Visit note: rehabilitation clinic, gait training hall

The clinic wants a mobile body weight support gait trainer. The patient wears a harness and practises walking while the machine takes part of the weight off the legs. Today two therapists hold the patient up, and their backs suffer. We expect to sell 300 a year.

What it must do:
- Relieve up to 990 N, over 300 mm of powered height travel. Full travel within 45 s. The relief must be shown as a number.
- Catch a 135 kg patient whose knees give way, also when all the weight falls to one side.
- Fit adults from 1.5 to 1.9 m, on the floor or on the clinic's treadmill. That treadmill is 810 mm wide, its hood is 300 mm high and its belt lies 200 mm above the floor. The trainer must roll over it.
- Give both hands a hold that takes 500 N down per hand and adjusts in height by at least 250 mm.
- Let staff stop it from either side of the patient, and lower the patient with no power at all.

Where it lives:
- Parking bay 1.6 m long and 1.4 m wide; ceiling 2.7 m.
- One therapist pushes it by hand, so no more than 110 kg. It must stand still when parked.
- Mains is 230 V, and the machine may draw 50 W. Nobody wants a cord on the floor during training: it must do a day of 30 lifts and 30 lowerings unplugged, then charge overnight.
- Indoors, wiped with disinfectant after every patient.
- Medical electrical equipment to IEC 60601-1.

Money: works cost should stay under 2,600 euros at this volume, with little spent on tooling before the first machines are sold.

---

**1. What the loads are**

Lifting is 990 N. Catching is 135 kg × 9.81 = 1,320 N, possibly all on one side. The hands add 500 N each, but hooks and hands together never carry more than the patient. Lengths run along the floor rails (x), from the middle between the castors.

**2. One column in front, a bridge over the treadmill**

The patient faces a single column at x = 392. A portal with two columns would add a second outer tube (16 kg), inner profile (about 4 kg) and actuator (3 kg). That uses up the 110 kg and blocks a therapist at the side.

A crossbar at floor level would hit the treadmill. So two rails, 1,080 mm apart, are joined by a bridge whose lowest steel over the treadmill is at 424 mm. The hooks hang at x = -224, well inside the castor stems at ±609, so relief cannot tip the machine. A patient on one hook puts about 135 × 0.68 × 0.73 = 67 kg on the nearest castor. With some 22 kg of machine that is 89 kg, against a rating of 100 kg.

The bridge is mitred 45 × 45 × 2.5 mm S355 tube. The column's moment presses the front beam with about 6 kN. Taken as a free beam on its legs, that is 3,000 N × 498 mm / 5,450 mm³ = 274 MPa. This is the frame's most loaded member.

**3. A screw inside the column, not a counterweight**

A 990 N counterweight weighs 101 kg and breaks the mass limit. A bought 24 V actuator with worm and lead screw holds itself and fits inside the column.

- Moment at 990 N: 990 × 0.616 m = 610 N m.
- At full height the guide pads stand 363 mm apart, so each level bears 610 / 0.363 = 1,680 N.
- Thrust: 990 N + about 200 N of mast + 2 × 1,680 × 0.2 friction = about 1,900 N. The actuator gives 4,000 N.
- Time: 300 / 8 mm/s = 37.5 s.

The outer column is a 120 × 110 × 4 mm steel tube, the mast a 100 × 90 mm aluminium profile. Acetal pads fill the 6 mm gap, less 0.2 mm of play a side. Shims set the lower pads; upper pads are picked by thickness. The profile's four screw ports take end plates without welding.

With no power, an 80 mm handwheel between the boxes winds the screw down, 75 turns for the stroke.

**4. An open fork over the head**

The boom splits into two arms 500 mm apart, so the head has room between them. The boom's foot is 80 × 40 × 4 mm tube, with the 40 mm side in the bending direction. With 1,320 N on one hook it sees 813 N m / 11,100 mm³ + 330 N m / 17,100 mm³ = 93 MPa, against a yield of 355. A tube 60 mm wide would see 126 MPa, too much for a sudden catch. Under it the cap plate is 20 mm thick, save for the outer 2.5 mm on each side, which stand on its 10 mm rim close to the mast's wall; the weld toes are ground.

The fork is 40 × 40 × 5 mm tube. Beside the boom its bar sees 277 N m / 6,700 mm³ = 41 MPa bending and 462 N m / 9,600 mm³ = 48 MPa torsion, together 93 MPa; a 4 mm wall would give 105 MPa.

Each arm carries a 200 kg load cell in a welded stirrup. A PTFE bush guides the eye bolt, so side pull stays off the cell. A sudden catch doubles the patient's 135 kg to 270 kg, so eye bolts and snap hooks are forged of high-strength steel and rated 300 kg each; plain ones of the same size carry 140 and 180 kg. The cells bear 300 kg without harm.

In the harness, webbing carries the load from strap to leg loop. The padded vest and its air bladder only fit the body. Strap adjusters raise the vest another 300 mm for tall patients or the treadmill, and a sewn stop cannot pass through them.

**5. Handrails that ratchet up**

The handrails ride on the column, so the floor stays free. One round rod would let a one-sided push turn the carriage; two 25 mm rods, 90 mm apart, prevent it.

A rail at hip height, about 0.53 of the body's, stands at 795 mm for a patient of 1.5 m on the floor, and at 1,207 mm for one of 1.9 m on the treadmill. The rods start at 773 mm, so the rails' centre sets from 791 to 1,391 mm. Rods that start at 1,058 mm would leave it 281 mm too high for the short patient.

- Handrail, 30 × 6 mm: 500 N at the patient gives 126 MPa bending and 37 MPa torsion, together 141 MPa. A 3 mm wall would give 208 MPa, and 243 MPa at the tip.
- Rods: both hands put 1,000 N × 602 mm on two rods, 301 N m each. With the carriage at its lowest, 301 × 617 / 757 mm = 245 N m gives 160 MPa in the plain rod and about 205 MPa at a notch, so the notched one is 42CrMo4.
- A 7.6 mm sprung pin stands in one of twenty-one notches, 30 mm apart. 1,000 N shears it with 22 MPa.

The notches have ramps: the rails click upward, and come down only while the knob is pulled.

**6. Batteries lift, mains only charges**

The motor takes 24 V × 4 A = 96 W, more than the 50 W allowed. Two 12 V, 7.2 Ah batteries supply it, and a 35 W medical charger refills them. A day needs 60 × 4 A × 37.5 s = 2.5 Ah, plus up to 1.6 Ah for electronics.

The stop button and a held key feed the relay coils, so either one cuts the drive whatever the controller does. The stop's head stands clear at 1,620 mm on the column's front, open to a hand from both sides. An earthed guard with walls on all four sides covers the charger, the mains fuses and the loose cores; the mains switch in the panel has an insulating boot.

Shielded cell leads run inside fork, boom and mast, then coil loosely round the actuator to give slack for the stroke. Plugs in the mast's mouth let the boom come off.

**7. Made without moulds**

At 300 a year and 2,600 euros, moulded equipment boxes lose: a 20,000 euro mould adds 67 euros to each of the first year's machines. The boxes are folded from 1.2 mm sheet.

**Making**
- Frame, boom, fork: sawn tube, mitred and MIG welded, powder coated.
- Deck, saddles, boxes, guard, covers, brackets: laser cut, folded where needed.
- Outer column: sawn, notch milled, holes drilled in a jig.
- Cap plate: laser cut, rim milled down round its boss.
- Carriage: two steel blocks, bush seats bored after welding so that both rods line up.
- Handrails: draw-bent, one piece for both sides.
- Pads and collar: milled acetal. Bushes, pins, posts, sleeves: turned, with the posts' flats milled.
- Harness: cut and sewn.
- Bought: castors, actuator, cells, eyes, hooks, buckles, batteries, charger, switches, handset.

**Assembly and service**
1. Screw the castors into the rails and the bridge onto the rails.
2. Fit charger, fuses and earth leads, then the guard.
3. On the bench, build actuator and mast and slide them into the lying column from its foot. Fit upper pads and collar.
4. Stand the column on the bridge, screw it down, push in the foot pin, fit the handwheel.
5. Screw on the boom; fit cells, eyes and covers.
6. Fit carriage, rods and stop box.
7. Fit board, batteries and boxes. Run the stroke, calibrate with weights, proof load, hang the harness.

The mains fuses change from under the deck. Each box comes off after three screws: it is lifted by 115 mm, to just under the rods' lower bracket, and drawn away from the column.

**Check against the brief**
- 990 N over 300 mm: met by calculation. Time: met, 37.5 s. Number shown: met.
- Catching 135 kg on one side: static stress stays under the yield; the shock is to be tested on the strengthened frame, with the eye bolts (270 of 300 kg), the stirrups, the delta rings, the boom's foot weld, the bridge and the castors watched; the nearest castor then bears 2 × 67 + 22 = 156 kg for a moment, against a rating of 100 kg, so castors rated for it have to be found before release. A sudden catch doubles the load to 270 kg: eye bolts, snap hooks and cells are rated for it. Missed for the front beam, which would give way, as the sum under IEC 60601-1 shows. The model below has neither the stronger bridge, boom and fork nor the side stops of this list yet; all of them hold up its release.
- Treadmill: met. About 890 mm is clear with the castor pedals turned inward, and 424 mm under the steel. The handset lead hangs down to about 365 mm, still above the hood; the mains cord must be led aside. It is fixed to the machine, and the model has no hook yet that keeps it off the floor during training; one has to be added.
- Adults 1.5 to 1.9 m: the vest's hem sets from 690 to 1,290 mm; fit to be tested. Hand height: met by calculation, 791 to 1,391 mm against 795 to 1,207 mm.
- Hand load: met, 141 MPa at the patient's place and 165 MPa at the tip, against 470 / 2.5 = 188 MPa. Adjustment: met, 600 mm.
- Stop from either side: missed. Its head is open to both sides, but staff beside the patient are about 0.8 m from it and may need a step; the patient is about 590 mm away. Each handrail needs a stop button on its outside, beside the patient, in series with the first; how its lead follows the rails over 600 mm of travel has to be worked out. Lowering without power: met, but slow.
- Bay: met, about 1,410 × 1,270 mm with castors and pedals at their widest. Ceiling: met, 2,430 mm raised. It is no machine for ordinary single doors.
- Mass: specified at 90 kg. A cautious tally of the walls reaches 102 kg, so weigh the first one; both meet 110 kg, but a heavier bridge, boom and fork come on top. The tally leaves less than 8 kg for them, and 60 × 60 × 5 mm tube, which would be strong enough for the bridge, adds some 15 kg: a lighter section has to be found.
- Standing still: all four castors lock; to be tested.
- 50 W: met, with a 35 W charger, which at 80% efficiency draws 35 / 0.8 = 44 W. A day unplugged: met by calculation with new batteries, 4.1 of 7.2 Ah; what aged ones give at 4 A has to be worked out. Charging overnight: met by calculation, 4.1 Ah / 1.3 A = 3.2 h, and a few hours more as the current tapers.
- Disinfectant: coated steel, sealed switches and foam seals at the column; to be tested. Not shown for the harness, which is fabric: it needs a coating that can be wiped, or a fresh harness for each patient. Alcohol can craze the display's acrylic pane, which needs another material.
- IEC 60601-1: missed for the bridge. The standard wants a factor of at least 2.5 to the tensile strength in parts that hold a patient; 274 MPa in S355 (470 MPa) leaves the front beam 1.7 at rest. A sudden catch about doubles that stress to 548 MPa, more than the steel can bear. To keep 2.5 in such a catch the beam may see 188 MPa, which asks for 5,450 × 548 / 188 = 15,900 mm³; the bridge's section has to be worked out for that, with saddles to suit. Boom and fork aren't shown to meet it: the catch brings both to about 186 MPa, which leaves 2.5 only without their own weight, where a foot 60 mm wide would keep 1.9 and a fork with a 4 mm wall 2.2. Stronger sections have to be worked out for both. The rest is to be tested. The guard has side walls of its own, since the control box would shut its sides only until it is lifted; unplug before lifting that box all the same.
- Cost: not costed. Standard tube, folded sheet, one handrail shape and bought units serve it; the mast profile's die and the column's tube, which is no common size, work against it. Quotes for all of these have to be added up against the 2,600 euros before release.

design.py (build123d, millimetres) builds the pieces and their assembly, and ends with product, the parts list, where each made piece names the folder of its shop programs. Its other words: bodies: what moves as one, the first standing still; joins: how the copies of a body hold; joints: a tree, each at 0 in the pose drawn; after: joints that move first; holds_by: the pair that keeps a setting, or hand, or load; stops: copies that meet at the end of a range; rolls: how it runs on the floor; springs: their two ends; cables: drawn only; order: each copy with the way it comes from, and how far; show: about six seconds of the product at work; slack: loose by nature, but captive; along: threaded on before the wire is fixed; carries: the load of its use; yearly: how many are made in a year; spec: the ratings, loads, sizes and flows of such a product; drives: what moves each axis; tools: tool points with their payload. Part 1 of 4:

FILE: design.py
"""Body weight support gait trainer, type x runs along the floor rails toward the column, y across them."""
import math

from build123d import *


# Floor rails
RAIL_Y, RAIL_Z = 540, 178
RAIL_W, RAIL_H, RAIL_R = 40, 100, 4
RAIL_WALL = 2
POST_X, POST_D, POST_Z, POST_H = 609, 42, 124, 126
POST_FLAT, SEAT_PLAY = 9, 0.5  # all four walls of the rail's end lie on a flat this far from the post's axis
SLEEVE_D, SLEEVE_PLAY, SLEEVE_BEVEL = 20, 0.2, 1.5  # tapped crush sleeves, welded in their bevels and dressed flush with the tube
BOLT_PITCH, BOLT_Z = 100, 196

# Castors
WHEEL_D, TRAIL, TYRE_T = 100, 34, 8
TYRE_IN, TYRE_OUT, HUB_OUT = 13.5, 27.5, 34
FORK_W, FORK_TOP, SWIVEL_D = 24, 109, 34
STEM_THREAD, STEM_L = 12, 25  # M12 x 25
KINGPIN_D, KINGPIN_L, AXLE_D = 14, 30, 10
PEDAL_X, PEDAL_Z, PEDAL_TRAVEL = 46, 101, 12
CASTORS = [(POST_X, -RAIL_Y, 180), (POST_X, RAIL_Y, 335), (-POST_X, -RAIL_Y, 125), (-POST_X, RAIL_Y, 100)]  # x, y, the way each trails

# Bridge
COLUMN_X, DECK_Z = 392, 484
ARCH, ARCH_R, ARCH_X, KNEE_Z = 45, 4, 94, 358
ARCH_WALL = 2.5
SADDLE_L, SADDLE_T, SADDLE_R, SADDLE_IN = 276, 4, 5, 41  # 0.7 is left over the rail when both are coated
SADDLE_H = 58
DECK_HALF, DECK_LIP = 385, 60
DECK_T = 3
MITRE = 22.5
RAIL_TOP = RAIL_Z + RAIL_H / 2
LEG_Z, BEAM_Z = RAIL_TOP + SADDLE_T, DECK_Z - ARCH / 2
BEAM_HALF = RAIL_Y - (BEAM_Z - KNEE_Z)
DECK_W = 2 * ARCH_X - ARCH
BOSS_Y = 42

# Column
OUTER_X, OUTER_Y, OUTER_R, OUTER_TOP = 120, 110, 6, 1684
OUTER_WALL = 4  # drawn tube without an inner seam
PLATE_T, FLANGE_T, FLANGE_L, FLANGE_R = 8, 12, 224, 8
FLANGE_X, FLANGE_Y, FLANGE_INNER_R = 160, 170, 3.5  # the part under the boxes
FLANGE_CLEAR = 1.5  # its window stands back from the tube's bore, so that the pads pass with any shim
NOTCH = (-15, 51, 120)  # from x, to x and height of the way out for the motor
DUCT_X, DUCT_Z, DUCT_D = -36, 515, 25  # cable way through the column's foot
PIN_WAY_D = 20  # the actuator's foot pin goes in through the near wall, and its clip through the motor's notch
INNER_X, INNER_Y, INNER_R, INNER_TOP = 100, 90, 5, 1946
INNER_WALL, PORT_EDGE, PORT_D = 4, 8, 6.8
RIB_T, RIB_W = 6, 14  # thicker wall for the pads' screws
PAD_W, PAD_T, PAD_LIP, PAD_SCREWS, PAD_SINK = 60, 4.8, 4, 30, 1
SHIM_T, PAD_PLAY = 1, 0.2  # the play is set by shims of 0.5 to 1.5 under the lower pads, and by picking upper pads in steps of 0.2
COLLAR_X, COLLAR_Y, COLLAR_H, COLLAR_TOP, COLLAR_R = 132, 122, 34, 1692, 8
COLLAR_SCREW_X, COLLAR_SCREW_Z = 40, 1668
SPACER_D, SPACER_BORE = 6, 4.2  # the collar's screws clamp on spacers
OUTER_Z = DECK_Z + FLANGE_T

# Lift
STROKE, LIFT = 300, 240
CLOSED, EYE_D, PIN_D = 475, 28, 10  # actuator between its pins when closed
LUG_W, LUG_RISE, LUG_R, LUG_GAP, LUG_BORE = 40, 28, 16, 29, 10.2
CASE_D, CASE_Z, CASE_H, BARREL_D, BARREL_TOP, RAM_D = 56, 22, 110, 44, 430, 25
RAM_Z, RAM_END_D, RAM_END_L = 70, 32, 30  # the rod's inner end when closed
MOTOR_D, MOTOR_X, MOTOR_Z, MOTOR_END = 58, 18, 62, 150
CRANK_Z, CRANK_WAY_D = 600, 25  # the actuator's hand shaft lies behind a hole in the column's front, between the boxes
CRANK_BOSS_D, CRANK_SHAFT_D, CRANK_COLLAR, CRANK_SQUARE, CRANK_TAP = 22, 12, (18, 4), 9, 12
CRANK_ROOT, CRANK_BOSS, CRANK_SEAT, CRANK_END = 18, 38, 44, 54  # from the actuator's axis; the shaft's end passes up the column's bore
CRANK_D, CRANK_HUB_D, CRANK_HUB_L, CRANK_RIM, CRANK_WEB = 80, 20, 22, 12, 4  # the handwheel
CRANK_ARM, CRANK_HANDLE_D, CRANK_HANDLE_L = 32, 14, 40
PIN_HEAD, PIN_HEAD_H, PIN_GROOVE, PIN_END = 16, 3, 8, 4  # groove for E-clip DIN 6799 8
PIN_FLOAT = 0.8  # before the lugs are coated
PIN_GRIP = LUG_GAP + 2 * PLATE_T + PIN_FLOAT
FOOT_PIN_Z = DECK_Z + LUG_RISE
HEAD_PIN_Z = FOOT_PIN_Z + CLOSED + LIFT
INNER_Z = HEAD_PIN_Z - LUG_RISE
LOW_PAD_Z = INNER_Z + PAD_W / 2 + 2
PORTS = [(sx * (INNER_X / 2 - PORT_EDGE), sy * (INNER_Y / 2 - PORT_EDGE)) for sx in (-1, 1) for sy in (-1, 1)]
LEAD_HOLE_Y, LEAD_HOLE_D, BOOM_HOLE_D = -29, 14, 24

# Boom and fork
BOOM_W, BOOM_H, BOOM_R, BOOM_Z, BOOM_CORNER = 80, 40, 5, 2251, 35
BOOM_WALL = 4
FORK, FORK_R, FORK_X, FORK_CORNER = 40, 6, 126, 68
FORK_WALL = 5
HOOK_X, HOOK_Y = -224, 250
COVER_R, COVER_TOP, COVER_T, COVER_IN, COVER_SCREW_Z = 44, 2370, 2, 41.2, 2347
COVER_PLAY = 1  # round the arm
STIRRUP_H, STIRRUP_L, STIRRUP_WALL, STIRRUP_R = 90, 36, 4, 6
CELL_W, CELL_T, CELL_H, CELL_THREAD = 51, 19, 64, 14  # S-beam load cell
ARM_HOLE_D, ARM_LEAD_X, SOCKET_THREAD, SOCKET_PITCH = 12, 33, 10, 1  # the cell's socket is screwed into the arm, under the cover
GUIDE_PRESS, GUIDE_BORE, GUIDE_COLLAR, GUIDE_GAP = 0.1, 8.2, 16, 1.5  # the eye bolt's bush; its bore closes to 8.05 as it is pressed in
SOCKET_FLATS, SOCKET_H, SOCKET_DEEP, SOCKET_NOSE, CELL_PLUG_D, CELL_PLUG_L = 13, 3, 7, 6, 10, 28  # IEC 61076-2-104 M8
MAST_PLUG, MAST_PLUG_X, MAST_PLUG_DEEP = (14, 8, 34), 21, 60  # the cells' leads part inside the inner column's mouth
CAP_T = 10
CAP_BOSS, CAP_BOSS_H, CAP_CLEAR, CAP_CORNER, CAP_EDGE = (85, 75), 10, 1.5, 3, 1  # under all but the post's outer 2.5 on each side the cap plate is twice as thick, and reaches into the inner column
CAP_TOP = INNER_TOP + CAP_T
ARM_TOP, ARM_END = BOOM_Z + FORK / 2, HOOK_X - COVER_R + COVER_T + COVER_PLAY
CELL_TOP = ARM_TOP + STIRRUP_H - STIRRUP_WALL
EYE_NUT_Z = CELL_TOP - CELL_H - 4
EYE_Z, EYE_R, HOOK_WIRE = 2217, 10, 7
HOOK_L, HOOK_WIDE, HOOK_NARROW = 70, 35, 10

# Handrails
ROD_X, ROD_D, ROD_Z = 297, 25, 773
ROD_Y, ROD_LEAD = 45, 0.8
BUFFER_D, BUFFER_T = 35, 3
CARRIAGE, CARRIAGE_H, CARRIAGE_R, SLIDE = 45, 152, 3, 600
CARRIAGE_BORE, BUSH_D, BUSH_L, BUSH_BORE, BUSH_PRESS = 32, 35, 30, 25.25, 0.1  # the bore closes by 0.1 as the bush is pressed in
BUSH_GROOVE_D, BUSH_GROOVE_W, BUSH_SCREW_L = 33, 5, 6  # a set screw stands in it
BRACKET_NOSE, BRACKET_TAPER, BRACKET_HOLE, ROD_SHIM = 18, 25, 11, 1  # in the wide holes the carriage lines the rods up, and shim rings set their length
KNOB_Z, KNOB_D, KNOB_H, KNOB_HUB = 885, 50, 34, 18
KNOB_THREAD, KNOB_BORE = 8, 15
INDEX_PITCH, INDEX_W, INDEX_DEEP, INDEX_RAMP, OVERRUN = 30, 8, 5, 25, 2  # ratchet notches in the near rod's front; the carriage overruns each by the length of its floor
LOCK_D, LOCK_IN, LOCK_GAP, LOCK_TRAVEL = 7.6, 4.5, 1, 6  # the knob's sprung pin, how far it stands in a notch, and from the rod to its body's mouth
LOCK_THREAD, LOCK_PITCH, LOCK_FLATS, LOCK_L, LOCK_END = 20, 1, 24, 28.5, 4  # that body, M20 x 1
LOCK_BORE, LOCK_CHAMBER, LOCK_STEM, LOCK_PISTON, LOCK_PLAY, LOCK_STUD, LOCK_EDGE = 14, 13, 10, 8, 0.1, 12, 0.5
LOCK_RELIEF, STUD_RELIEF = (18.4, 2), (6.2, 2)  # diameter and width of the threads' undercuts
LOCK_WIRE, LOCK_COIL_D, LOCK_COILS, LOCK_FREE = 1, 12.5, 5, 27  # it presses with 14 N, and with 22 N when the knob is pulled
HAND_D, HAND_Z, HAND_Y, HAND_BEND, HAND_ANGLE = 30, 791, 425, 75, 50
HAND_ROOT, HAND_KNEE, HAND_TIP, FOAM_D, FOAM_ROOT = 313, 200, -425, 34, 272
HAND_WALL, GRIP_D, GRIP_WALL, FOAM_TIGHT = 6, 25, 2, 0.8  # the foam is 3% under size before it is pushed on
GRIP_Z, GRIP_L, PLUG_D, PLUG_HEAD = 873, 162, 25, 4
PLUG_L, PLUG_WALL, PLUG_TIGHT = 16, 1.2, 0.6  # the plugs' thin ribs bend over as they are pushed in
CARRIAGE_Z = ROD_Z + BUFFER_T
ROD_TOP = CARRIAGE_Z + CARRIAGE_H + SLIDE + OVERRUN
ROD_L = ROD_TOP - ROD_Z - ROD_SHIM
COLUMN_FRONT = COLUMN_X - OUTER_X / 2
LOCK_X, LOCK_SEAT = ROD_X - ROD_D / 2 - LOCK_GAP, (CARRIAGE - ROD_D) / 2 - LOCK_GAP  # the lock body's mouth, and from there to its shoulder
LOCK_NOSE, LOCK_FITTED = LOCK_GAP + LOCK_IN, LOCK_L - LOCK_END - LOCK_PISTON
HAND_ROOT_Y = ROD_Y + (CARRIAGE + HAND_D) / 2

# Emergency stop: on the column's front at head height, facing the patient; its head stands clear all round, where a therapist strikes it from either side
STOP_Y, STOP_Z, STOP_BOX = 33, 1620, (26, 32, 36)
STOP_LUGS, STOP_LUG_T, STOP_HEAD, STOP_RISE, STOP_BARREL = 50, 4, 30, 21, (16, 20)
TRUNK_Y, TRUNK_W, TRUNK_H = 22, 11, 8  # its lead runs down in trunking
TRUNK_Z, TRUNK_L, LOW_TRUNK_Z, LOW_TRUNK_L = 777, 750, 710, 51  # above and below the rods' lower bracket
STOP_LEAD_Z, GROMMET_D = 670, 12  # and into the column above the handwheel

# Boxes: x is measured from the column's axis, y is that of the control box
BOX_W, BOX_L, BOX_H, BOX_Y, BOX_FOOT = 178, 322, 158, 58, 15
BOX_T, GUARD_T = 1.2, 1.5
BOX_GATE, BOX_SILL = (100, 135), (FLANGE_X + 4, FLANGE_T + 2)  # openings toward the column
SEAL_W = 8  # foam of 4 round the opening, drawn as the column squeezes it
BOX_SCREWS = [(98, -370), (-98, -370), (-98, -80)]
RIVET_HOLE, RIVET_HEAD = 6, 1  # the boxes' feet lie on the heads of blind rivet nuts
VENTS, VENT_D = [(12 * k, y) for y in (-267, -122, 120) for k in range(-4, 5)], 6  # they air charger, board and batteries from below, and let the beeper be heard
FILM_W, FILM_L, FILM_T, FILM_Y = 146, 290, 0.5, -218
WINDOW_AT, WINDOW = (5, -243), (40, 72)
LCD_HOLES, LCD_STANDOFF, LCD_H = (65, 88), 12, 8
PANE_T, PANE_LAP, PANE_PLAY, PANE_R = 4, 5, 0.2, 1  # the pane is bedded in silicone under the lid, and stands flush with the film
ROCKER_AT, ROCKER_CUT = (-18, -147), (28.5, 22)
TOGGLE_AT, TOGGLE_D = (29, -159), 12
BUTTONS, BUTTON_D = [(29, -122), (60, -122), (60, -159)], 16  # up, down and tare
GUARD_W, GUARD_IN, GUARD_H, GUARD_FOOT, GUARD_Y = 172, 114, 70, 17, -261.5  # an earthed guard shuts in all that carries mains; y of its wall
GUARD_STUDS = [(x, GUARD_Y + 10.5) for x in (-50, 50)]
GUARD_WAYS, GUARD_DC = [(-18, -335), (45, -327)], (-45, 523)  # ways out in its top, and x and z of that in its wall
FUSES, FUSE_D = [(30, -322), (58, -322)], 12  # they are changed from under the deck
GLANDS, GLAND_D = [(45, -290), (45, -100)], 16
CORD_D, CORD_Y, CLIP_Y, CLIP_T, CLIP_ARM = 6.8, -136, -180, 1.2, 12  # the cord comes up under the deck, and is clamped there before its gland
EARTH_AT, BOX_EARTH_AT = (45, -354), (-215, 585)  # studs in the deck and in the front wall
CHARGER_AT, CHARGER, CHARGER_HOLES = (-27, -322), (82, 99, 30), (62, 74)
BOARD_AT, BOARD, BOARD_STANDOFF = (-3, -190), (130, 100, 1.6), 10
BOARD_HOLES = [(x, y) for x in (-60, 0, 60) for y in (-45, 45)]
BOARD_POSTS = [(BOARD_AT[0] + x, BOARD_AT[1] + y) for x, y in BOARD_HOLES]
SOCKETS = {"charger": (-46, -38), "battery": (-50, 38), "motor": (-24.75, 44), "switch": (-37.5, 36), "stop": (-46, -2), "near cell": (14, 40), "far cell": (30, 40), "handset": (45, 40),
           "keys": (46, 29), "display": (16, -40)}
BATTERY, BATTERY_Y, BATTERY_POLES = (65, 151, 94), 262, (40, 12)  # 12 V 7.2 Ah; poles apart and from the end
STRAP_W, STRAP_T, STRAP_FOOT, STRAP_SCREW = 20, 1.5, 18, 11
TRAY_L, TRAY_LIP = 120, 16
CUSHION_GAP, CUSHION_LEG = 7, 80  # foam of 10 in the straps and between the batteries, drawn as it is squeezed
LINK_FUSE, LINK_FUSE_Y = (24, 36, 14), 290
BOX_TOP = DECK_Z + BOX_H
HANDSET_Z, HANDSET_H, HANDSET_W, HANDSET_T, STUD_Z = 1359, 104, 48, 28, 1445
HANDSET_HEAD, HANDSET_BACK, HANDSET_GRIP, HANDSET_SLANT, HANDSET_R = 38, 10, 38, 14, 4
FINGERS, FINGER_R, FINGER_DEEP = (16, 34, 52), 12, 2
HANDSET_SEAM, KEYPAD_RIM = 0.6, 2
RELIEF_Y, RELIEF_TOP, RELIEF = -5, 8, (8, 6.5, 28)  # the sleeve in which the lead leaves the handset: its two diameters and its length
STUD_D, STUD_HEAD, STUD_NECK, STUD_HEAD_H, STUD_BORE, STUD_PLAY = 8, 13, 4.5, 3.5, 4.2, 0.6
COIL_AT, COIL_TURNS, COIL_R, COIL_PITCH = (464, -12, 978), 46, 6, 6  # the coiled length of the handset's lead, from its top
PLUG_AT = (1085, -195)

# Harness
VEST_X, VEST_Z, VEST_H = -305, 930, 235
VEST_A, VEST_B, VEST_R, VEST_T, VEST_GAP = 110, 170, 75, 5, 3  # half depth, half width, corner, padding, half the front opening
LOBE_R, RISER_L = 78, 310
WEB_T, WEB_W, BELT_W, SEWN = 2, 38, 50, 90
BELTS, BUCKLE_L, BELT_END = [965, 1050, 1122], 92, 40
SEAM_W, SEAM_L, SEAM_LINE, SEAM_DEEP = 28, 38, 1.2, 0.25  # box-and-cross seams, drawn as the furrow that their thread pulls
HEM = 10  # the binding's seam, from the vest's lower edge
RING_WIRE, RING_BAR, RING_H, RING_R = 5, 40, 46, 7.5
HIP_Z, HIP_RING_W, HIP_RING_H, HIP_RING_R, TAB_L = 912, 40, 45, 4.5, 80
HIP_TAB_L, HIP_LAP = 243, 76  # it runs up under all three belts, and comes back over the lowest
LOOP_A, LOOP_B, LOOP_R, LOOP_TILT, LOOP_END, CLASP_L = 80, 90, 45, 30, 26, 64
BAR_R, LOCK_BAR = 2, 18  # a buckle's bars, and from its free end's bar to the edge that locks it
EYE_CLOSE, EYE_BEND, LAP_GAP, LAP_END = 20, 4, 0.1, 10  # webbing that has gone round a bar comes back at this angle, and then lies flat on itself
BELT_SPARE, LOOP_SPARE = (25, 45, 35), (75, 50, 22)  # degrees round the corner of the sewn end and of the free end, and the length that lies doubled back in front
ADJUSTER_RISE, ADJUSTER_BARS, ADJUSTER_LOCK, ADJUSTER_FOOT, STRAP_SPARE = 18, 26, 20, 40, 300  # at the rear lobes
STRAP_STOP = (60, 44)  # the two laps of the stop that is sewn at a strap's free end
TAIL_L, TAIL_LEAN, TAIL_AT = 290, 7, (45, 15)
SPARE_R, SPARE_L, SPARE_Y = 30, 95, 82
BULB_Y, BULB_Z, BULB_L, BULB_D, HOSE_D, HOSE_L = 22, 1157, 80, 42, 12, 55
FAR_BULB, NEAR_BULB, NEAR_BULB_SWING = (42, 12), (90, 66), 22  # droop and length of the neck
BLADDER_Z, BLADDER_H, BLADDER_T, BLADDER_WALL, BLADDER_GAP = 1000, 165, 10, 0.5, 10
NIPPLE_D, NIPPLE_BORE, NIPPLE_L, BARB_D, HOSE_BORE = 7, 4, 14, 8, 6.5
LOBE_Y, LOBE_Z = VEST_GAP + LOBE_R, VEST_Z + VEST_H + LOBE_R
SWING_Z = EYE_Z - EYE_R  # the wire of the eyes, on which the hooks swing
HOOK_Z = SWING_Z + 1.5 * HOOK_WIRE - HOOK_L + HOOK_WIRE / 2  # the wire of the hooks' lower ends
RING_DROP = RING_H - (HOOK_WIRE + RING_WIRE) / 2
HANG = math.hypot(HOOK_Y - LOBE_Y, HOOK_Z - LOBE_Z)
HANG_LEAN = math.degrees(math.atan2(HOOK_Y - LOBE_Y, HOOK_Z - LOBE_Z))

PITCH = {2.5: 0.45, 3: 0.5, 4: 0.7, 5: 0.8, 6: 1, 8: 1.25, 10: 1.5, 12: 1.75}
CORE = {4: 3.3, 5: 4.2, 6: 5, 8: 6.8, 10: 8.5, 12: 10.2}
UP = (Align.CENTER, Align.CENTER, Align.MIN)
DOWN = (Align.CENTER, Align.CENTER, Align.MAX)
PX, NX, PY, NY, PZ, NZ = (1, 0, 0), (-1, 0, 0), (0, 1, 0), (0, -1, 0), (0, 0, 1), (0, 0, -1)


def sin(degrees):
    return math.sin(math.radians(degrees))


def cos(degrees):
    return math.cos(math.radians(degrees))


def tan(degrees):
    return math.tan(math.radians(degrees))


def at(origin, z=PZ, x=None):
    """A place, with the way of the piece's z axis and, if it matters, of its x axis."""
    return Plane(origin, x_dir=x, z_dir=z).location


def grid(size, centre=(0, 0)):
    return [(centre[0] + sx * size[0] / 2, centre[1] + sy * size[1] / 2) for sx in (-1, 1) for sy in (-1, 1)]


def hole(start, along, d, depth, tap=False, blind=False, **more):
    """A drilled hole; tap: d is its metric thread; blind: the core runs three pitches past the thread; more: ream, or a fine pitch."""
    return {"at": start, "along": along, "d": d, "depth": depth, "tap": tap, "blind": blind, **more}


def in_line(*holes):
    """Holes that are drilled after welding."""
    return [h | {"welded": True} for h in holes]


def cut_holes(holes):
    for h in holes:
        with Locations(at(h["at"], h["along"])):
            Cylinder(h["d"] / 2, h["depth"], align=UP, mode=Mode.SUBTRACT)
            if h["blind"]:
                core, depth = CORE[h["d"]], h["depth"] + 3 * PITCH[h["d"]]
                Cylinder(core / 2, depth, align=UP, mode=Mode.SUBTRACT)
                with Locations((0, 0, depth)):
                    Cone(core / 2, 0, 0.3 * core, align=UP, mode=Mode.SUBTRACT)


def tube(w, h, wall, r, length, start=0, end=0, holes=()):
    """Hollow section along x from 0, w along y; start and end are its mitres."""
    with BuildPart() as piece:
        with BuildSketch(Plane.YZ.offset(-w)):
            RectangleRounded(w, h, r)
            RectangleRounded(w - 2 * wall, h - 2 * wall, r - wall, mode=Mode.SUBTRACT)
        extrude(amount=length + 2 * w)
        split(bisect_by=Plane((0, 0, 0), z_dir=(cos(start), -sin(start), 0)))
        split(bisect_by=Plane((length, 0, 0), z_dir=(-cos(end), sin(end), 0)))
        cut_holes(holes)
    return piece.part


def turned(outline):
    """A round piece from its half section, (radius, z) corner by corner."""
    with BuildPart() as piece:
        with BuildSketch(Plane.XZ):
            Polygon(*outline, align=None)
        revolve(axis=Axis.Z)
    return piece.part


def fold(start, heading, steps, t, width, plane=Plane.XZ, lead=()):
    """A bent strip. Its underside leaves start along heading; a step is a straight, or (angle, inside radius), positive toward its upper side; lead: steps that come before start."""
    x, y = start
    for step in lead[::-1]:
        if isinstance(step, tuple):
            angle, inside = step
            r = inside + t if angle > 0 else -inside
            x, y, heading = x - r * (sin(heading) - sin(heading - angle)), y + r * (cos(heading) - cos(heading - angle)), heading - angle
        else:
            x, y = x - step * cos(heading), y - step * sin(heading)
    return {"start": (x, y), "heading": heading, "steps": [*lead, *steps], "t": t, "width": width, "plane": plane}


def folded(strip):
    (x, y), way, t = strip["start"], strip["heading"], strip["t"]
    sides = [[(x, y)], [(x - t * sin(way), y + t * cos(way))]]
    with BuildPart() as piece:
        with BuildSketch(strip["plane"]):
            with BuildLine():
                for step in strip["steps"]:
                    for side, points in enumerate(sides):
                        x, y = points[-1]
                        if isinstance(step, tuple):
                            angle, inside = step
                            r = inside + t * (1 - side) if angle > 0 else -inside - t * side
                            ends = [(x + r * (sin(way + a) - sin(way)), y - r * (cos(way + a) - cos(way))) for a in (angle / 2, angle)]
                            ThreePointArc((x, y), *ends)
                        else:
                            ends = [(x + step * cos(way), y + step * sin(way))]
                            Line((x, y), *ends)
                        points.append(ends[-1])
                    way += step[0] if isinstance(step, tuple) else 0
                Line(sides[0][0], sides[1][0])
                Line(sides[0][-1], sides[1][-1])
            make_face()
        extrude(amount=strip["width"] / 2, both=True)
    return piece.part


# Floor rails
RAIL_L = 2 * (POST_X - POST_FLAT)
RAIL_HOLES = [hole((RAIL_L / 2 + COLUMN_X + k * BOLT_PITCH, -RAIL_W / 2, BOLT_Z - RAIL_Z), PY, SLEEVE_D, RAIL_W) for k in (-1, 0, 1)]
POST_TAP = hole((0, 0, 0), PZ, STEM_THREAD, STEM_L + 3, tap=True, blind=True)


def make_rail():
    return tube(RAIL_W, RAIL_H, RAIL_WALL, RAIL_R, RAIL_L, holes=RAIL_HOLES)


def make_rail_post():
    with BuildPart() as post:
        with BuildSketch(Plane.XZ):
            with BuildLine():
                Polyline((0, POST_H), (0, 0), (POST_D / 2 - 1, 0), (POST_D / 2, 1), (POST_D / 2, POST_H - POST_D / 2))
                CenterArc((0, POST_H - POST_D / 2), POST_D / 2, 0, 90)
            make_face()
        revolve(axis=Axis.Z)
        with Locations((POST_FLAT, 0, RAIL_Z - POST_Z)):
            Box(POST_D, POST_D, RAIL_H + 2 * SEAT_PLAY, align=(Align.MIN, Align.CENTER, Align.CENTER), mode=Mode.SUBTRACT)
        cut_holes([POST_TAP])
    return post.part


def tapped_sleeve(d, length, thread, bevel):
    return turned([(thread / 2, 0), (d / 2 - bevel, 0), (d / 2, bevel), (d / 2, length - bevel), (d / 2 - bevel, length), (thread / 2, length)])


def make_rail_sleeve():
    return tapped_sleeve(SLEEVE_D - SLEEVE_PLAY, RAIL_W, 8, SLEEVE_BEVEL)


# Castors: each stands on the floor under its stem and trails toward +x
def make_castor_stem():
    return turned([(0, FORK_TOP - KINGPIN_L), (KINGPIN_D / 2, FORK_TOP - KINGPIN_L), (KINGPIN_D / 2, FORK_TOP), (15, FORK_TOP), (15, POST_Z - 8), (13, POST_Z - 6), (13, POST_Z),
                   (STEM_THREAD / 2, POST_Z), (STEM_THREAD / 2, POST_Z + STEM_L - 1), (STEM_THREAD / 2 - 1, POST_Z + STEM_L), (0, POST_Z + STEM_L)])


def make_castor_fork():
    r = WHEEL_D / 2
    with BuildPart() as fork:
        with BuildSketch(Plane.XZ):
            with BuildLine():
                rim = CenterArc((TRAIL, r), r - 5, 205, 245)
                Polyline(rim @ 1, (SWIVEL_D / 2, FORK_TOP - 3), (0, FORK_TOP - 3), (-SWIVEL_D / 2 + 3, r + 22), rim @ 0)
            make_face()
            with Locations((PEDAL_X, PEDAL_Z - 3)):
                Rectangle(14, 14)
            with Locations((TRAIL, 0)):
                Rectangle(WHEEL_D, 44, mode=Mode.SUBTRACT)
        extrude(amount=FORK_W / 2, both=True)
        with Locations((0, 0, FORK_TOP)):
            Cylinder(SWIVEL_D / 2, KINGPIN_L + 4, align=DOWN)
            Cylinder(KINGPIN_D / 2 + 0.05, KINGPIN_L, align=DOWN, mode=Mode.SUBTRACT)
        with Locations(*[at((TRAIL, s * FORK_W / 2, r), (0, s, 0)) for s in (-1, 1)]):
            Cylinder(r + 2, 10, align=UP, mode=Mode.SUBTRACT)
            Cylinder(10, TYRE_IN - FORK_W / 2 - 0.1, align=UP)
        with Locations(at((TRAIL, 0, r), PY)):
            Cylinder(AXLE_D / 2 + 0.05, 2 * TYRE_IN, mode=Mode.SUBTRACT)
        with Locations(*[at((PEDAL_X, s * 5, PEDAL_Z), (0, s, 0)) for s in (-1, 1)]):
            Cylinder(11, 10, align=UP, mode=Mode.SUBTRACT)
        with Locations(at((PEDAL_X, 0, PEDAL_Z), PY)):
            Cylinder(2.05, FORK_W, mode=Mode.SUBTRACT)
    return fork.part


def make_castor_wheel():
    r = WHEEL_D / 2 - TYRE_T
    side = [(AXLE_D / 2, TYRE_IN), (r, TYRE_IN), (r, TYRE_OUT + 1), (r - 4, TYRE_OUT + 3), (r - 16, HUB_OUT - 1), (11, HUB_OUT), (10.5, HUB_OUT - 1), (10, HUB_OUT), (0, HUB_OUT)]
    return turned([(a, -b) for a, b in side[::-1]] + side)


def make_castor_tyre():
    with BuildPart() as tyre:
        with BuildSketch(Plane.XZ) as section:
            with Locations((WHEEL_D / 2 - TYRE_T / 2, 0)):
                Rectangle(TYRE_T, TYRE_OUT - TYRE_IN)
            fillet(section.vertices().group_by(Axis.X)[-1], 5.5)
        revolve(axis=Axis.Z)
    return tyre.part


def make_castor_pedal():
    with BuildPart() as pedal:
        with BuildSketch(Plane.XZ) as side:
            Polygon((-6, -5), (6, -4), (24, -1), (36, -8), (48, -7), (48, -2), (38, -2), (25, 6), (6, 7), (-1, 11), (-6, 9), align=None)
            fillet(side.vertices(), 1.5)
        extrude(amount=FORK_W / 2 - 0.5, both=True)
        Box(24, 10.2, 12, mode=Mode.SUBTRACT)
        with Locations(at((0, 0, 0), PY)):
            Cylinder(2, 12)
    return pedal.part


# Bridge
SADDLE = fold((-SADDLE_IN / 2, SADDLE_T - SADDLE_H), 90, [SADDLE_H - 2 * SADDLE_T, (-90, SADDLE_T), SADDLE_IN - 2 * SADDLE_T, (-90, SADDLE_T), SADDLE_H - 2 * SADDLE_T], SADDLE_T, SADDLE_L)
SADDLE_HOLES = [hole((s * SADDLE_IN / 2, k * BOLT_PITCH, BOLT_Z - RAIL_TOP), (s, 0, 0), 10, SADDLE_T) for s in (-1, 1) for k in (-1, 0, 1)]
SADDLE_HOLES += [hole((0, s * ARCH_X, 0), PZ, 8, SADDLE_T) for s in (-1, 1)]  # vents of the arches
ARCH_SECTION = (ARCH, ARCH, ARCH_WALL, ARCH_R)
FORK_SECTION = (FORK, FORK, FORK_WALL, FORK_R)
BOOM_SECTION = (BOOM_H, BOOM_W, BOOM_WALL, BOOM_R)


def beam_holes(screws, across):
    """A beam's y axis points up; across is the way out from the column along its z axis, which follows the floor rails."""
    bosses = [hole((BEAM_HALF + s * BOSS_Y, ARCH / 2, 0), NY, SLEEVE_D, ARCH) for s in (-1, 1)]
    return bosses + [hole((BEAM_HALF + s * y, ARCH / 2, across * (abs(x) - ARCH_X)), NY, RIVET_HOLE, ARCH_WALL) for x, y in screws for s in (-1, 1)]


TUBES = {
    "leg": (*ARCH_SECTION, KNEE_Z - LEG_Z, 0, MITRE),
    "knee": (*ARCH_SECTION, (BEAM_Z - KNEE_Z) * math.sqrt(2), -MITRE, MITRE),
    "rear_beam": (*ARCH_SECTION, 2 * BEAM_HALF, -MITRE, MITRE, beam_holes(BOX_SCREWS[:1], 1)),
    "front_beam": (*ARCH_SECTION, 2 * BEAM_HALF, -MITRE, MITRE, beam_holes(BOX_SCREWS[1:], -1)),
    "cross_tube": (*FORK_SECTION, DECK_W),
    "boom_post": (*BOOM_SECTION, BOOM_Z - BOOM_CORNER - CAP_TOP, 0, MITRE),
    "boom_corner": (*BOOM_SECTION, BOOM_CORNER * math.sqrt(2), -MITRE, MITRE),
    "boom_brace": (*BOOM_SECTION, BOOM_CORNER * math.sqrt(2) + BOOM_H * (1 - tan(MITRE)), 45, -45),
    "boom_tube": (*BOOM_SECTION, COLUMN_X - BOOM_CORNER - FORK_X - FORK / 2, -MITRE, 0),
    "fork_bar": (*FORK_SECTION, 2 * (HOOK_Y - FORK_CORNER), -MITRE, MITRE, [hole((HOOK_Y - FORK_CORNER, FORK / 2, 0), NY, BOOM_HOLE_D, FORK_WALL)]),
    "fork_corner": (*FORK_SECTION, FORK_CORNER * math.sqrt(2), -MITRE, MITRE),
    "carriage_tie": (*FORK_SECTION, 2 * ROD_Y - CARRIAGE),
}
ARM_L, ARM_HOOK = FORK_X - FORK_CORNER - ARM_END, FORK_X - FORK_CORNER - HOOK_X
for arm, up in (("near_arm", 1), ("far_arm", -1)):
    TUBES[arm] = (*FORK_SECTION, ARM_L, -MITRE, 0, in_line(hole((ARM_HOOK, 0, -up * FORK / 2), (0, 0, up), ARM_HOLE_D, FORK, ream=True),
                                                           hole((ARM_HOOK - ARM_LEAD_X, 0, up * FORK / 2), (0, 0, -up), SOCKET_THREAD, FORK_WALL, tap=True, pitch=SOCKET_PITCH)))
TUBES["cell_stirrup"] = (FORK, STIRRUP_H, STIRRUP_WALL, STIRRUP_R, STIRRUP_L, 0, 0, [
    *in_line(hole((STIRRUP_L / 2, 0, STIRRUP_H / 2), NZ, 9, STIRRUP_WALL), hole((STIRRUP_L / 2, 0, -STIRRUP_H / 2), PZ, ARM_HOLE_D, STIRRUP_WALL, ream=True)),
    *[hole((STIRRUP_L / 2, s * FORK / 2, COVER_SCREW_Z - ARM_TOP - STIRRUP_H / 2), (0, -s, 0), 4, STIRRUP_WALL, tap=True) for s in (-1, 1)]])


def make_saddle():
    with BuildPart() as saddle:
        add(folded(SADDLE))
        fillet(saddle.edges().filter_by(Axis.X).group_by(Axis.Z)[0], SADDLE_R)
        cut_holes(SADDLE_HOLES)
    return saddle.part


def make_leg():
    return tube(*TUBES["leg"])


def make_knee():
    return tube(*TUBES["knee"])


def make_rear_beam():
    return tube(*TUBES["rear_beam"])


def make_front_beam():
    return tube(*TUBES["front_beam"])


def make_cross_tube():
    return tube(*TUBES["cross_tube"])


def make_column_boss():
    return tapped_sleeve(SLEEVE_D - SLEEVE_PLAY, ARCH, 10, SLEEVE_BEVEL)


STRAP_IN = BATTERY[1] + 2 * CUSHION_GAP
STRAP_SPAN = STRAP_IN + 2 * (STRAP_T + STRAP_SCREW)
STRAP_SCREWS = grid((BATTERY[0] + CUSHION_GAP, STRAP_SPAN), (0, BATTERY_Y))
DECK = fold((-DECK_HALF + DECK_T, -DECK_LIP), 90, [DECK_LIP - 2 * DECK_T, (-90, DECK_T), 2 * DECK_HALF - 4 * DECK_T, (-90, DECK_T), DECK_LIP - 2 * DECK_T], DECK_T, DECK_W, Plane.YZ)
CLIP_STUD = (GLANDS[0][0] - CLIP_ARM, CLIP_Y)
DECK_HOLES = [hole((x, y, 0), NZ, d, DECK_T) for d, places in ((GLAND_D + 0.2, GLANDS), (FUSE_D + 0.2, FUSES), (3.4, grid(CHARGER_HOLES, CHARGER_AT)), (VENT_D, VENTS)) for x, y in places]
DECK_DRILLED = [hole((x, y, 0), NZ, d, DECK_T) for d, places in ((4.2, BOARD_POSTS), (4, [*STRAP_SCREWS, *GUARD_STUDS, CLIP_STUD, EARTH_AT])) for x, y in places]  # for clinch standoffs and studs


def make_deck():
    with BuildPart() as deck:
        add(folded(DECK))
        cut_holes(DECK_HOLES + DECK_DRILLED)
    return deck.part


# Column
FLANGE_HOLES = [hole((x, y, FLANGE_T), NZ, 12, FLANGE_T) for x, y in grid((2 * ARCH_X, 2 * BOSS_Y))]


def make_column_flange():
    with BuildPart() as flange:
        with BuildSketch() as outline:
            Rectangle(FLANGE_L, OUTER_Y)
            Rectangle(FLANGE_X, FLANGE_Y)
            with Locations((sum(NOTCH[:2]) / 2, FLANGE_Y / 2)):
                Rectangle(NOTCH[1] - NOTCH[0], FLANGE_Y, mode=Mode.SUBTRACT)
            RectangleRounded(OUTER_X - 2 * (OUTER_WALL - FLANGE_CLEAR), OUTER_Y - 2 * (OUTER_WALL - FLANGE_CLEAR), FLANGE_INNER_R, mode=Mode.SUBTRACT)
            fillet(outline.vertices().filter_by(lambda v: abs(v.X) > OUTER_X / 2), FLANGE_R)
        extrude(amount=FLANGE_T)
        cut_holes(FLANGE_HOLES)
    return flange.part


OUTER_L = OUTER_TOP - OUTER_Z
OUTER_HOLES = [
    *[hole((DUCT_X, s * OUTER_Y / 2, DUCT_Z - OUTER_Z), (0, -s, 0), DUCT_D, OUTER_WALL) for s in (-1, 1)],
    *[hole((k * COLLAR_SCREW_X, s * OUTER_Y / 2, COLLAR_SCREW_Z - OUTER_Z), (0, -s, 0), 4, OUTER_WALL, tap=True) for s in (-1, 1) for k in (-1, 1)],
    *[hole((-OUTER_X / 2, STOP_Y, STOP_Z + s * STOP_LUGS / 2 - OUTER_Z), PX, 4, OUTER_WALL, tap=True) for s in (-1, 1)],
    hole((-OUTER_X / 2, TRUNK_Y, STOP_LEAD_Z - OUTER_Z), PX, GROMMET_D, OUTER_WALL),
    hole((-OUTER_X / 2, 0, CRANK_Z - OUTER_Z), PX, CRANK_WAY_D, OUTER_WALL),
    hole((0, -OUTER_Y / 2, FOOT_PIN_Z - OUTER_Z), PY, PIN_WAY_D, OUTER_WALL),
    hole((OUTER_X / 2, 0, STUD_Z - OUTER_Z), NX, 4, OUTER_WALL, tap=True)]
NOTCH_R = 10


def make_outer_column():
    with BuildPart() as column:
        with BuildSketch():
            RectangleRounded(OUTER_X, OUTER_Y, OUTER_R)
            RectangleRounded(OUTER_X - 2 * OUTER_WALL, OUTER_Y - 2 * OUTER_WALL, OUTER_R - OUTER_WALL, mode=Mode.SUBTRACT)
        extrude(amount=OUTER_L)
        with BuildSketch(Plane.XZ):
            with Locations((sum(NOTCH[:2]) / 2, 0)):
                RectangleRounded(NOTCH[1] - NOTCH[0], 2 * NOTCH[2], NOTCH_R)
        extrude(amount=-OUTER_Y, mode=Mode.SUBTRACT)
        cut_holes(OUTER_HOLES)
    return column.part


INNER_L, PORT_THREAD = INNER_TOP - INNER_Z, 26
SIDES = [((1, 0), INNER_X / 2), ((0, 1), INNER_Y / 2), ((-1, 0), INNER_X / 2), ((0, -1), INNER_Y / 2)]
PAD_HOLES = [hole((u * half, v * half, LOW_PAD_Z - INNER_Z + k * PAD_SCREWS / 2), (-u, -v, 0), 4, RIB_T, tap=True) for (u, v), half in SIDES for k in (-1, 1)]
PORT_HOLES = [hole((x, y, z), way, 8, PORT_THREAD, tap=True) for x, y in PORTS for z, way in ((0, PZ), (INNER_L, NZ))]
BOSS_SIDE = 2 * PORT_EDGE
RIB_FOOT = RIB_W / 2 + RIB_T - INNER_WALL
# The profile's hollow, as (x, y, corner radius): a screw port fills each corner, and a rib runs up each side
QUARTER = [(INNER_X / 2 - RIB_T, RIB_W / 2, 2), (INNER_X / 2 - INNER_WALL, RIB_FOOT, 2), (INNER_X / 2 - INNER_WALL, INNER_Y / 2 - BOSS_SIDE, 2), (INNER_X / 2 - BOSS_SIDE, INNER_Y / 2 - BOSS_SIDE, PORT_EDGE),
           (INNER_X / 2 - BOSS_SIDE, INNER_Y / 2 - INNER_WALL, 2), (RIB_FOOT, INNER_Y / 2 - INNER_WALL, 2), (RIB_W / 2, INNER_Y / 2 - RIB_T, 2)]
INNER_HOLLOW = [(sx * x, sy * y, r) for sx, sy in ((1, 1), (-1, 1), (-1, -1), (1, -1)) for x, y, r in QUARTER[::sx * sy]]


def make_inner_column():
    with BuildPart() as column:
        with BuildSketch() as profile:
            RectangleRounded(INNER_X, INNER_Y, INNER_R)
            Polygon(*[(x, y) for x, y, r in INNER_HOLLOW], align=None, mode=Mode.SUBTRACT)
            for x, y, r in INNER_HOLLOW:
                fillet(profile.vertices().sort_by_distance((x, y, 0))[0], r)
            with Locations(*PORTS):
                Circle(PORT_D / 2, mode=Mode.SUBTRACT)
        extrude(amount=INNER_L)
        cut_holes(PAD_HOLES + PORT_HOLES)
    return column.part


def port_holes(thick):
    return [hole((x, y, thick), NZ, 8.5, thick) for x, y in PORTS]


def end_plate(thick, openings):
    with BuildPart() as plate:
        with BuildSketch():
            RectangleRounded(INNER_X + 2, INNER_Y + 2, INNER_R + 1)
            for y, d in openings:
                with Locations((0, y)):
                    Circle(d / 2, mode=Mode.SUBTRACT)
        extrude(amount=thick)
        cut_holes(port_holes(thick))
    return plate.part


def make_push_plate():
    return end_plate(PLATE_T, [(0, LUG_GAP - 0.4), (LEAD_HOLE_Y, LEAD_HOLE_D)])


def cap_boss():
    """The outline of the cap plate's boss, which stands clear of the inner column's ribs and screw ports."""
    with BuildSketch() as outline:
        Rectangle(*CAP_BOSS)
        with Locations(*PORTS):
            Circle(PORT_EDGE + CAP_CLEAR, mode=Mode.SUBTRACT)
        fillet(outline.vertices(), CAP_CORNER)
    return outline.sketch


def make_cap_plate():
    """Its rim lies on z = 0."""
    with BuildPart() as plate:
        add(end_plate(CAP_T, []))
        extrude(cap_boss(), amount=CAP_BOSS_H, dir=NZ)
        chamfer(plate.edges().group_by(Axis.Z)[0], CAP_EDGE)
        rim = plate.faces().filter_by(Plane.XY).sort_by(Axis.Z)[1]
        fillet(rim.inner_wires().sort_by(SortBy.LENGTH)[-1].edges(), CAP_EDGE)
        cut_holes([hole((0, 0, CAP_T), NZ, BOOM_HOLE_D, CAP_T + CAP_BOSS_H)])
    return plate.part


def make_actuator_lug():
    with BuildPart() as lug:
        with BuildSketch():
            with BuildLine():
                ear = CenterArc((0, 0), LUG_R, 8, 164)
                Polyline(ear @ 1, (-LUG_W / 2, -LUG_RISE), (LUG_W / 2, -LUG_RISE), ear @ 0)
            make_face()
            Circle(LUG_BORE / 2, mode=Mode.SUBTRACT)
        extrude(amount=PLATE_T)
    return lug.part


PIN_OUTLINE = [(0, PIN_HEAD_H), (PIN_HEAD / 2 - 0.5, PIN_HEAD_H), (PIN_HEAD / 2, PIN_HEAD_H - 0.5), (PIN_HEAD / 2, 0), (PIN_D / 2, 0), (PIN_D / 2, -PIN_GRIP), (PIN_GROOVE / 2, -PIN_GRIP),
               (PIN_GROOVE / 2, -PIN_GRIP - 1.05), (PIN_D / 2, -PIN_GRIP - 1.05), (PIN_D / 2, -PIN_GRIP - PIN_END + 1), (PIN_D / 2 - 1, -PIN_GRIP - PIN_END), (0, -PIN_GRIP - PIN_END)]


def make_actuator_pin():
    return turned(PIN_OUTLINE)


M4_CSK = 8.96  # head of ISO 10642 M4
PAD_R, PAD_LEAD, PAD_CSK = 3, 1, M4_CSK + 2 * PAD_SINK
PAD_BACK = PAD_T + SHIM_T
LIP_H = PAD_BACK + OUTER_WALL


def make_lower_pad():
    with BuildPart() as pad:
        with BuildSketch():
            RectangleRounded(PAD_W, PAD_W, PAD_R)
        extrude(amount=PAD_T)
        chamfer(pad.edges().group_by(Axis.Z)[-1], PAD_LEAD)
        with Locations((-PAD_SCREWS / 2, 0, PAD_T), (PAD_SCREWS / 2, 0, PAD_T)):
            CounterSinkHole(4.5 / 2, PAD_CSK / 2, counter_sink_angle=90)
    return pad.part


def make_upper_pad():
    """It hangs by its lip on the rim of the outer column, under the collar, and its back lies on the tube's wall."""
    with BuildPart() as pad:
        Box(PAD_W, PAD_W, PAD_BACK, align=(Align.MIN, Align.CENTER, Align.MIN))
        chamfer(pad.edges().group_by(Axis.Z)[-1].sort_by(Axis.X)[-1], PAD_LEAD)
        Box(PAD_LIP, PAD_W, LIP_H, align=(Align.MAX, Align.CENTER, Align.MIN))
    return pad.part


def make_pad_shim():
    with BuildPart() as shim:
        with BuildSketch():
            RectangleRounded(PAD_W, PAD_W, PAD_R)
            with GridLocations(PAD_SCREWS, 1, 2, 1):
                Circle(5 / 2, mode=Mode.SUBTRACT)
        extrude(amount=SHIM_T)
    return shim.part


COLLAR_SOCKET, COLLAR_MOUTH = (OUTER_X + 1.6, OUTER_Y + 1.6), (INNER_X + 3, INNER_Y + 3)
SPACER_L = (COLLAR_Y - OUTER_Y) / 2
COLLAR_DEPTH, COLLAR_EDGE, COLLAR_LEAD = COLLAR_H - COLLAR_TOP + OUTER_TOP, 3, 1
LIP_DEPTH, LIP_W, LIP_R, LIP_WALL = COLLAR_DEPTH + PAD_LIP + 0.3, PAD_W + 0.8, 4.5, 3
LIP_POCKETS = [(COLLAR_X - 2 * LIP_WALL, LIP_W), (LIP_W, COLLAR_Y - 2 * LIP_WALL)]  # for the upper pads' lips
COLLAR_HOLES = [hole((k * COLLAR_SCREW_X, s * COLLAR_Y / 2, COLLAR_SCREW_Z - COLLAR_TOP), (0, -s, 0), SPACER_D + 0.5, SPACER_L) for s in (-1, 1) for k in (-1, 1)]


def make_collar():
    with BuildPart() as collar:
        with BuildSketch():
            RectangleRounded(COLLAR_X, COLLAR_Y, COLLAR_R)
        extrude(amount=-COLLAR_H)
        fillet(collar.edges().group_by(Axis.Z)[-1], COLLAR_EDGE)
        for size, depth in ((COLLAR_SOCKET, COLLAR_DEPTH), (COLLAR_MOUTH, COLLAR_H)):
            with BuildSketch(Plane.XY.offset(-COLLAR_H)):
                RectangleRounded(*size, OUTER_R)
            extrude(amount=depth, mode=Mode.SUBTRACT)
        chamfer(collar.faces().sort_by(Axis.Z)[0].inner_wires()[0].edges(), COLLAR_LEAD)
        with BuildSketch(Plane.XY.offset(-COLLAR_H)):
            for size in LIP_POCKETS:
                RectangleRounded(*size, LIP_R)
        extrude(amount=LIP_DEPTH, mode=Mode.SUBTRACT)
        cut_holes(COLLAR_HOLES)
    return collar.part


def make_collar_spacer():
    return make_washer(SPACER_BORE, SPACER_D, SPACER_L)

# Actuator: its foot pin is the origin and lies along y, square to the rod's
def make_actuator_case():
    with BuildPart() as case:
        with Locations((0, 0, CASE_Z)):
            Cylinder(CASE_D / 2, CASE_H, align=UP)
        chamfer(case.edges().filter_by(GeomType.CIRCLE), 4)
        with BuildSketch(Plane.XZ.offset(-CASE_D / 2 - 4)):
            with Locations((MOTOR_X, MOTOR_Z)):
                RectangleRounded(MOTOR_D, MOTOR_D + 14, 12)  # worm housing
        extrude(amount=CASE_D)
        with Locations(at((MOTOR_X, 0, MOTOR_Z), PY)):
            Cylinder(MOTOR_D / 2 - 1, MOTOR_END, align=UP)  # motor
        fillet(case.edges().sort_by(Axis.Y)[-1], 6)
        with Locations(at((0, 0, CRANK_Z - FOOT_PIN_Z), NX)):
            Cylinder(CRANK_BOSS_D / 2, CRANK_BOSS, align=UP)  # bearing of the hand shaft
            with Locations((0, 0, CRANK_ROOT)):
                Cylinder(CRANK_SHAFT_D / 2 + 0.05, CRANK_BOSS, align=UP, mode=Mode.SUBTRACT)
                Cylinder(CRANK_COLLAR[0] / 2 + 0.05, CRANK_COLLAR[1] + 0.1, align=UP, mode=Mode.SUBTRACT)
        with Locations((0, 0, CASE_Z + CASE_H)):
            Cylinder(BARREL_D / 2, BARREL_TOP - CASE_Z - CASE_H, align=UP)
        with Locations((0, 0, RAM_Z)):
            Cylinder(RAM_D / 2 + 0.05, BARREL_TOP, align=UP, mode=Mode.SUBTRACT)
            Cylinder(RAM_END_D / 2 + 0.05, RAM_END_L + STROKE, align=UP, mode=Mode.SUBTRACT)
        with Locations((0, 0, -12)):
            Cylinder(EYE_D / 2, CASE_Z + 12, align=UP)
        with Locations(at((0, 0, 0), PY)):
            Cylinder(LUG_BORE / 2, 2 * EYE_D, mode=Mode.SUBTRACT)
    return case.part


def make_actuator_rod():
    """Its eye is the origin."""
    with BuildPart() as rod:
        Cylinder(RAM_D / 2, CLOSED - RAM_Z, align=DOWN)
        with Locations((0, 0, RAM_Z - CLOSED)):
            Cylinder(RAM_END_D / 2, RAM_END_L, align=UP)
        with Locations((0, 0, -6)):
            Cylinder(EYE_D / 2, 40)
        chamfer(rod.edges().sort_by(Axis.Z)[-1], 2)
        with Locations(at((0, 0, 0), PX)):
            Cylinder(LUG_BORE / 2, 2 * EYE_D, mode=Mode.SUBTRACT)
    return rod.part


def make_actuator_shaft():
    """It lies along z, and the actuator's axis crosses it at the origin."""
    with BuildPart() as shaft:
        with Locations((0, 0, CRANK_ROOT)):
            Cylinder(CRANK_SHAFT_D / 2, CRANK_SEAT - CRANK_ROOT, align=UP)
            Cylinder(CRANK_COLLAR[0] / 2, CRANK_COLLAR[1], align=UP)
        with BuildSketch(Plane.XY.offset(CRANK_SEAT)):
            RectangleRounded(CRANK_SQUARE, CRANK_SQUARE, 1.5)
        extrude(amount=CRANK_END - CRANK_SEAT)
        chamfer(shaft.edges().group_by(Axis.Z)[-1], 0.5)
        cut_holes([hole((0, 0, CRANK_END), NZ, 4, CRANK_TAP)])
    return shaft.part


def make_handwheel():
    """Its hub seats on z = 0, and its handle lies toward +x; the handle turns on its own pin, and is drawn as one with it"""
    rim, hub, top = CRANK_D / 2, CRANK_HUB_D / 2, CRANK_HUB_L + CRANK_RIM
    with BuildPart() as wheel:
        with BuildSketch(Plane.XZ) as section:
            Polygon((0, 0), (hub, 0), (hub, CRANK_HUB_L), (rim, CRANK_HUB_L), (rim, top), (2 * CRANK_ARM - rim, top), (2 * CRANK_ARM - rim - CRANK_WEB, CRANK_HUB_L + CRANK_WEB), (0, CRANK_HUB_L + CRANK_WEB), align=None)
            fillet(section.vertices().group_by(Axis.X)[-1], 3)
        revolve(axis=Axis.Z)
        with Locations((CRANK_ARM, 0, top)):
            Cone(CRANK_HANDLE_D / 2 - 3, CRANK_HANDLE_D / 2, CRANK_HANDLE_L, align=UP)
        fillet(wheel.edges().sort_by(Axis.Z)[-1], 4)
        Box(CRANK_SQUARE + 0.1, CRANK_SQUARE + 0.1, CRANK_END - CRANK_SEAT + 0.5, align=UP, mode=Mode.SUBTRACT)
        cut_holes([hole((0, 0, 0), PZ, 4.5, top)])
    return wheel.part


# Boom and fork
def make_boom_post():
    return tube(*TUBES["boom_post"])


def make_boom_corner():
    return tube(*TUBES["boom_corner"])


def make_boom_brace():
    return tube(*TUBES["boom_brace"])


def make_boom_tube():
    return tube(*TUBES["boom_tube"])


def make_fork_bar():
    return tube(*TUBES["fork_bar"])


def make_fork_corner():
    return tube(*TUBES["fork_corner"])


def make_near_arm():
    return tube(*TUBES["near_arm"])


def make_far_arm():
    return tube(*TUBES["far_arm"])


def make_cell_stirrup():
    return tube(*TUBES["cell_stirrup"])


COVER_Z = COVER_TOP - COVER_R  # the axis of the round top is the origin of a cover's pieces
COVER_DROP = COVER_Z - BOOM_Z + FORK / 2
COVER_Y = HOOK_Y + (FORK - COVER_IN) / 2  # the cheek is screwed flat on the stirrup, and the back has the play
COVER_BAND = fold((COVER_R, ARM_TOP + COVER_PLAY - COVER_Z), 90, [COVER_Z - ARM_TOP - COVER_PLAY, (180, COVER_R - COVER_T), COVER_DROP], COVER_T, COVER_IN)


def make_cover_back():
    with BuildPart() as back:
        with BuildSketch():
            Circle(COVER_R)
            Rectangle(2 * COVER_R, COVER_DROP, align=(Align.CENTER, Align.MAX))
        extrude(amount=COVER_T)
    return back.part


def make_cover_cheek():
    with BuildPart() as cheek:
        add(make_cover_back())
        cut_holes([hole((0, COVER_SCREW_Z - COVER_Z, 0), PZ, 4.5, COVER_T)])
    return cheek.part


def make_cover_band():
    return folded(COVER_BAND)


def make_load_cell():
    """S-beam cell; it hangs from z = 0."""
    with BuildPart() as cell:
        with BuildSketch(Plane.XZ):
            Rectangle(CELL_W, CELL_H, align=(Align.CENTER, Align.MAX))
            for s in (-1, 1):
                with Locations((s * 14, -CELL_H / 2 + s * 14)):
                    SlotOverall(CELL_W + 8, 4, mode=Mode.SUBTRACT)
            with Locations((0, -CELL_H / 2)):
                SlotOverall(26, 14, mode=Mode.SUBTRACT)
        extrude(amount=CELL_T / 2, both=True)
        cut_holes([hole((0, 0, 0), NZ, 8, CELL_THREAD), hole((0, 0, -CELL_H), PZ, 8, CELL_THREAD)])
    return cell.part


EYE_SHANK = CELL_TOP - CELL_H + CELL_THREAD - 2 - EYE_Z


def make_eye_bolt():
    with BuildPart() as bolt:
        with Locations(at((0, 0, 0), PX)):
            Torus(EYE_R, HOOK_WIRE / 2)
        with Locations((0, 0, EYE_R)):
            Cylinder(4, EYE_SHANK - EYE_R, align=UP)
    return bolt.part


GUIDE_D, GUIDE_L, GUIDE_HEAD = ARM_HOLE_D + GUIDE_PRESS, FORK + STIRRUP_WALL, EYE_NUT_Z - GUIDE_GAP - ARM_TOP - STIRRUP_WALL


def make_eye_bush():
    """It takes the straps' side pull off eye bolt and cell, and its collar catches the lock nut if a cell breaks."""
    return turned([(GUIDE_BORE / 2, -GUIDE_L), (GUIDE_D / 2 - 0.5, -GUIDE_L), (GUIDE_D / 2, 0.5 - GUIDE_L), (GUIDE_D / 2, 0), (GUIDE_COLLAR / 2, 0), (GUIDE_COLLAR / 2, GUIDE_HEAD), (GUIDE_BORE / 2, GUIDE_HEAD)])


def make_cell_socket():
    """Its hexagon seats on z = 0."""
    with BuildPart() as socket:
        with BuildSketch():
            RegularPolygon(SOCKET_FLATS / 2, 6, major_radius=False)
        extrude(amount=SOCKET_H)
        Cylinder(4, SOCKET_H + SOCKET_NOSE, align=UP)
        Cylinder(SOCKET_THREAD / 2, SOCKET_DEEP, align=DOWN)
    return socket.part


def make_cell_plug():
    r = CELL_PLUG_D / 2
    return turned([(0, SOCKET_NOSE), (4, SOCKET_NOSE), (4, 0), (r, 0), (r, CELL_PLUG_L - 10), (3, CELL_PLUG_L), (0, CELL_PLUG_L)])


def make_mast_plug():
    """Plug and socket, latched together; their pad lies on y = 0."""
    with BuildPart() as plug:
        Box(*MAST_PLUG, align=(Align.CENTER, Align.MIN, Align.MAX))
        with Locations((0, MAST_PLUG[1], -MAST_PLUG[2] / 2)):
            Box(5, 4, 14)  # latch
    return plug.part


HOOK_SMALL, HOOK_BIG = (HOOK_NARROW + HOOK_WIRE) / 2, (HOOK_WIDE - HOOK_WIRE) / 2
HOOK_HIGH = HOOK_L - HOOK_WIRE - HOOK_BIG
GATE_LEAN = math.degrees(math.asin((HOOK_BIG - HOOK_SMALL) / (HOOK_HIGH - HOOK_SMALL)))


def hook_wire(gate):
    """The snap hook's bow or its gate; the wire of the lower end is the origin."""
    bows = Mode.PRIVATE if gate else Mode.ADD
    with BuildPart() as wire:
        with BuildLine(Plane.XZ) as path:
            top = CenterArc((0, HOOK_HIGH), HOOK_BIG, -GATE_LEAN, 180 + 2 * GATE_LEAN, mode=bows)
            end = CenterArc((0, HOOK_SMALL), HOOK_SMALL, 180 + GATE_LEAN, 180 - 2 * GATE_LEAN, mode=bows)
            Line(*((end @ 1, top @ 0) if gate else (top @ 1, end @ 0)))
        with BuildSketch(Plane(path.line.edges()[0] @ 0, z_dir=path.line.edges()[0] % 0)):
            Circle(HOOK_WIRE / 2)
        sweep()
    return wire.part


def make_snap_hook():
    return hook_wire(gate=False)


def make_hook_gate():
    return hook_wire(gate=True)


# Handrails
ROD_HOLES = [hole((0, 0, z), way, 10, 22, tap=True, blind=True) for z, way in ((0, PZ), (ROD_L, NZ))]


def make_guide_rod():
    with BuildPart() as rod:
        Cylinder(ROD_D / 2, ROD_L, align=UP)
        chamfer(rod.edges().filter_by(GeomType.CIRCLE), ROD_LEAD)
        cut_holes(ROD_HOLES)
    return rod.part


INDEXES = [KNOB_Z - ROD_Z + rise for rise in range(0, SLIDE + 1, INDEX_PITCH)]
INDEX_RUN = INDEX_DEEP / tan(INDEX_RAMP)
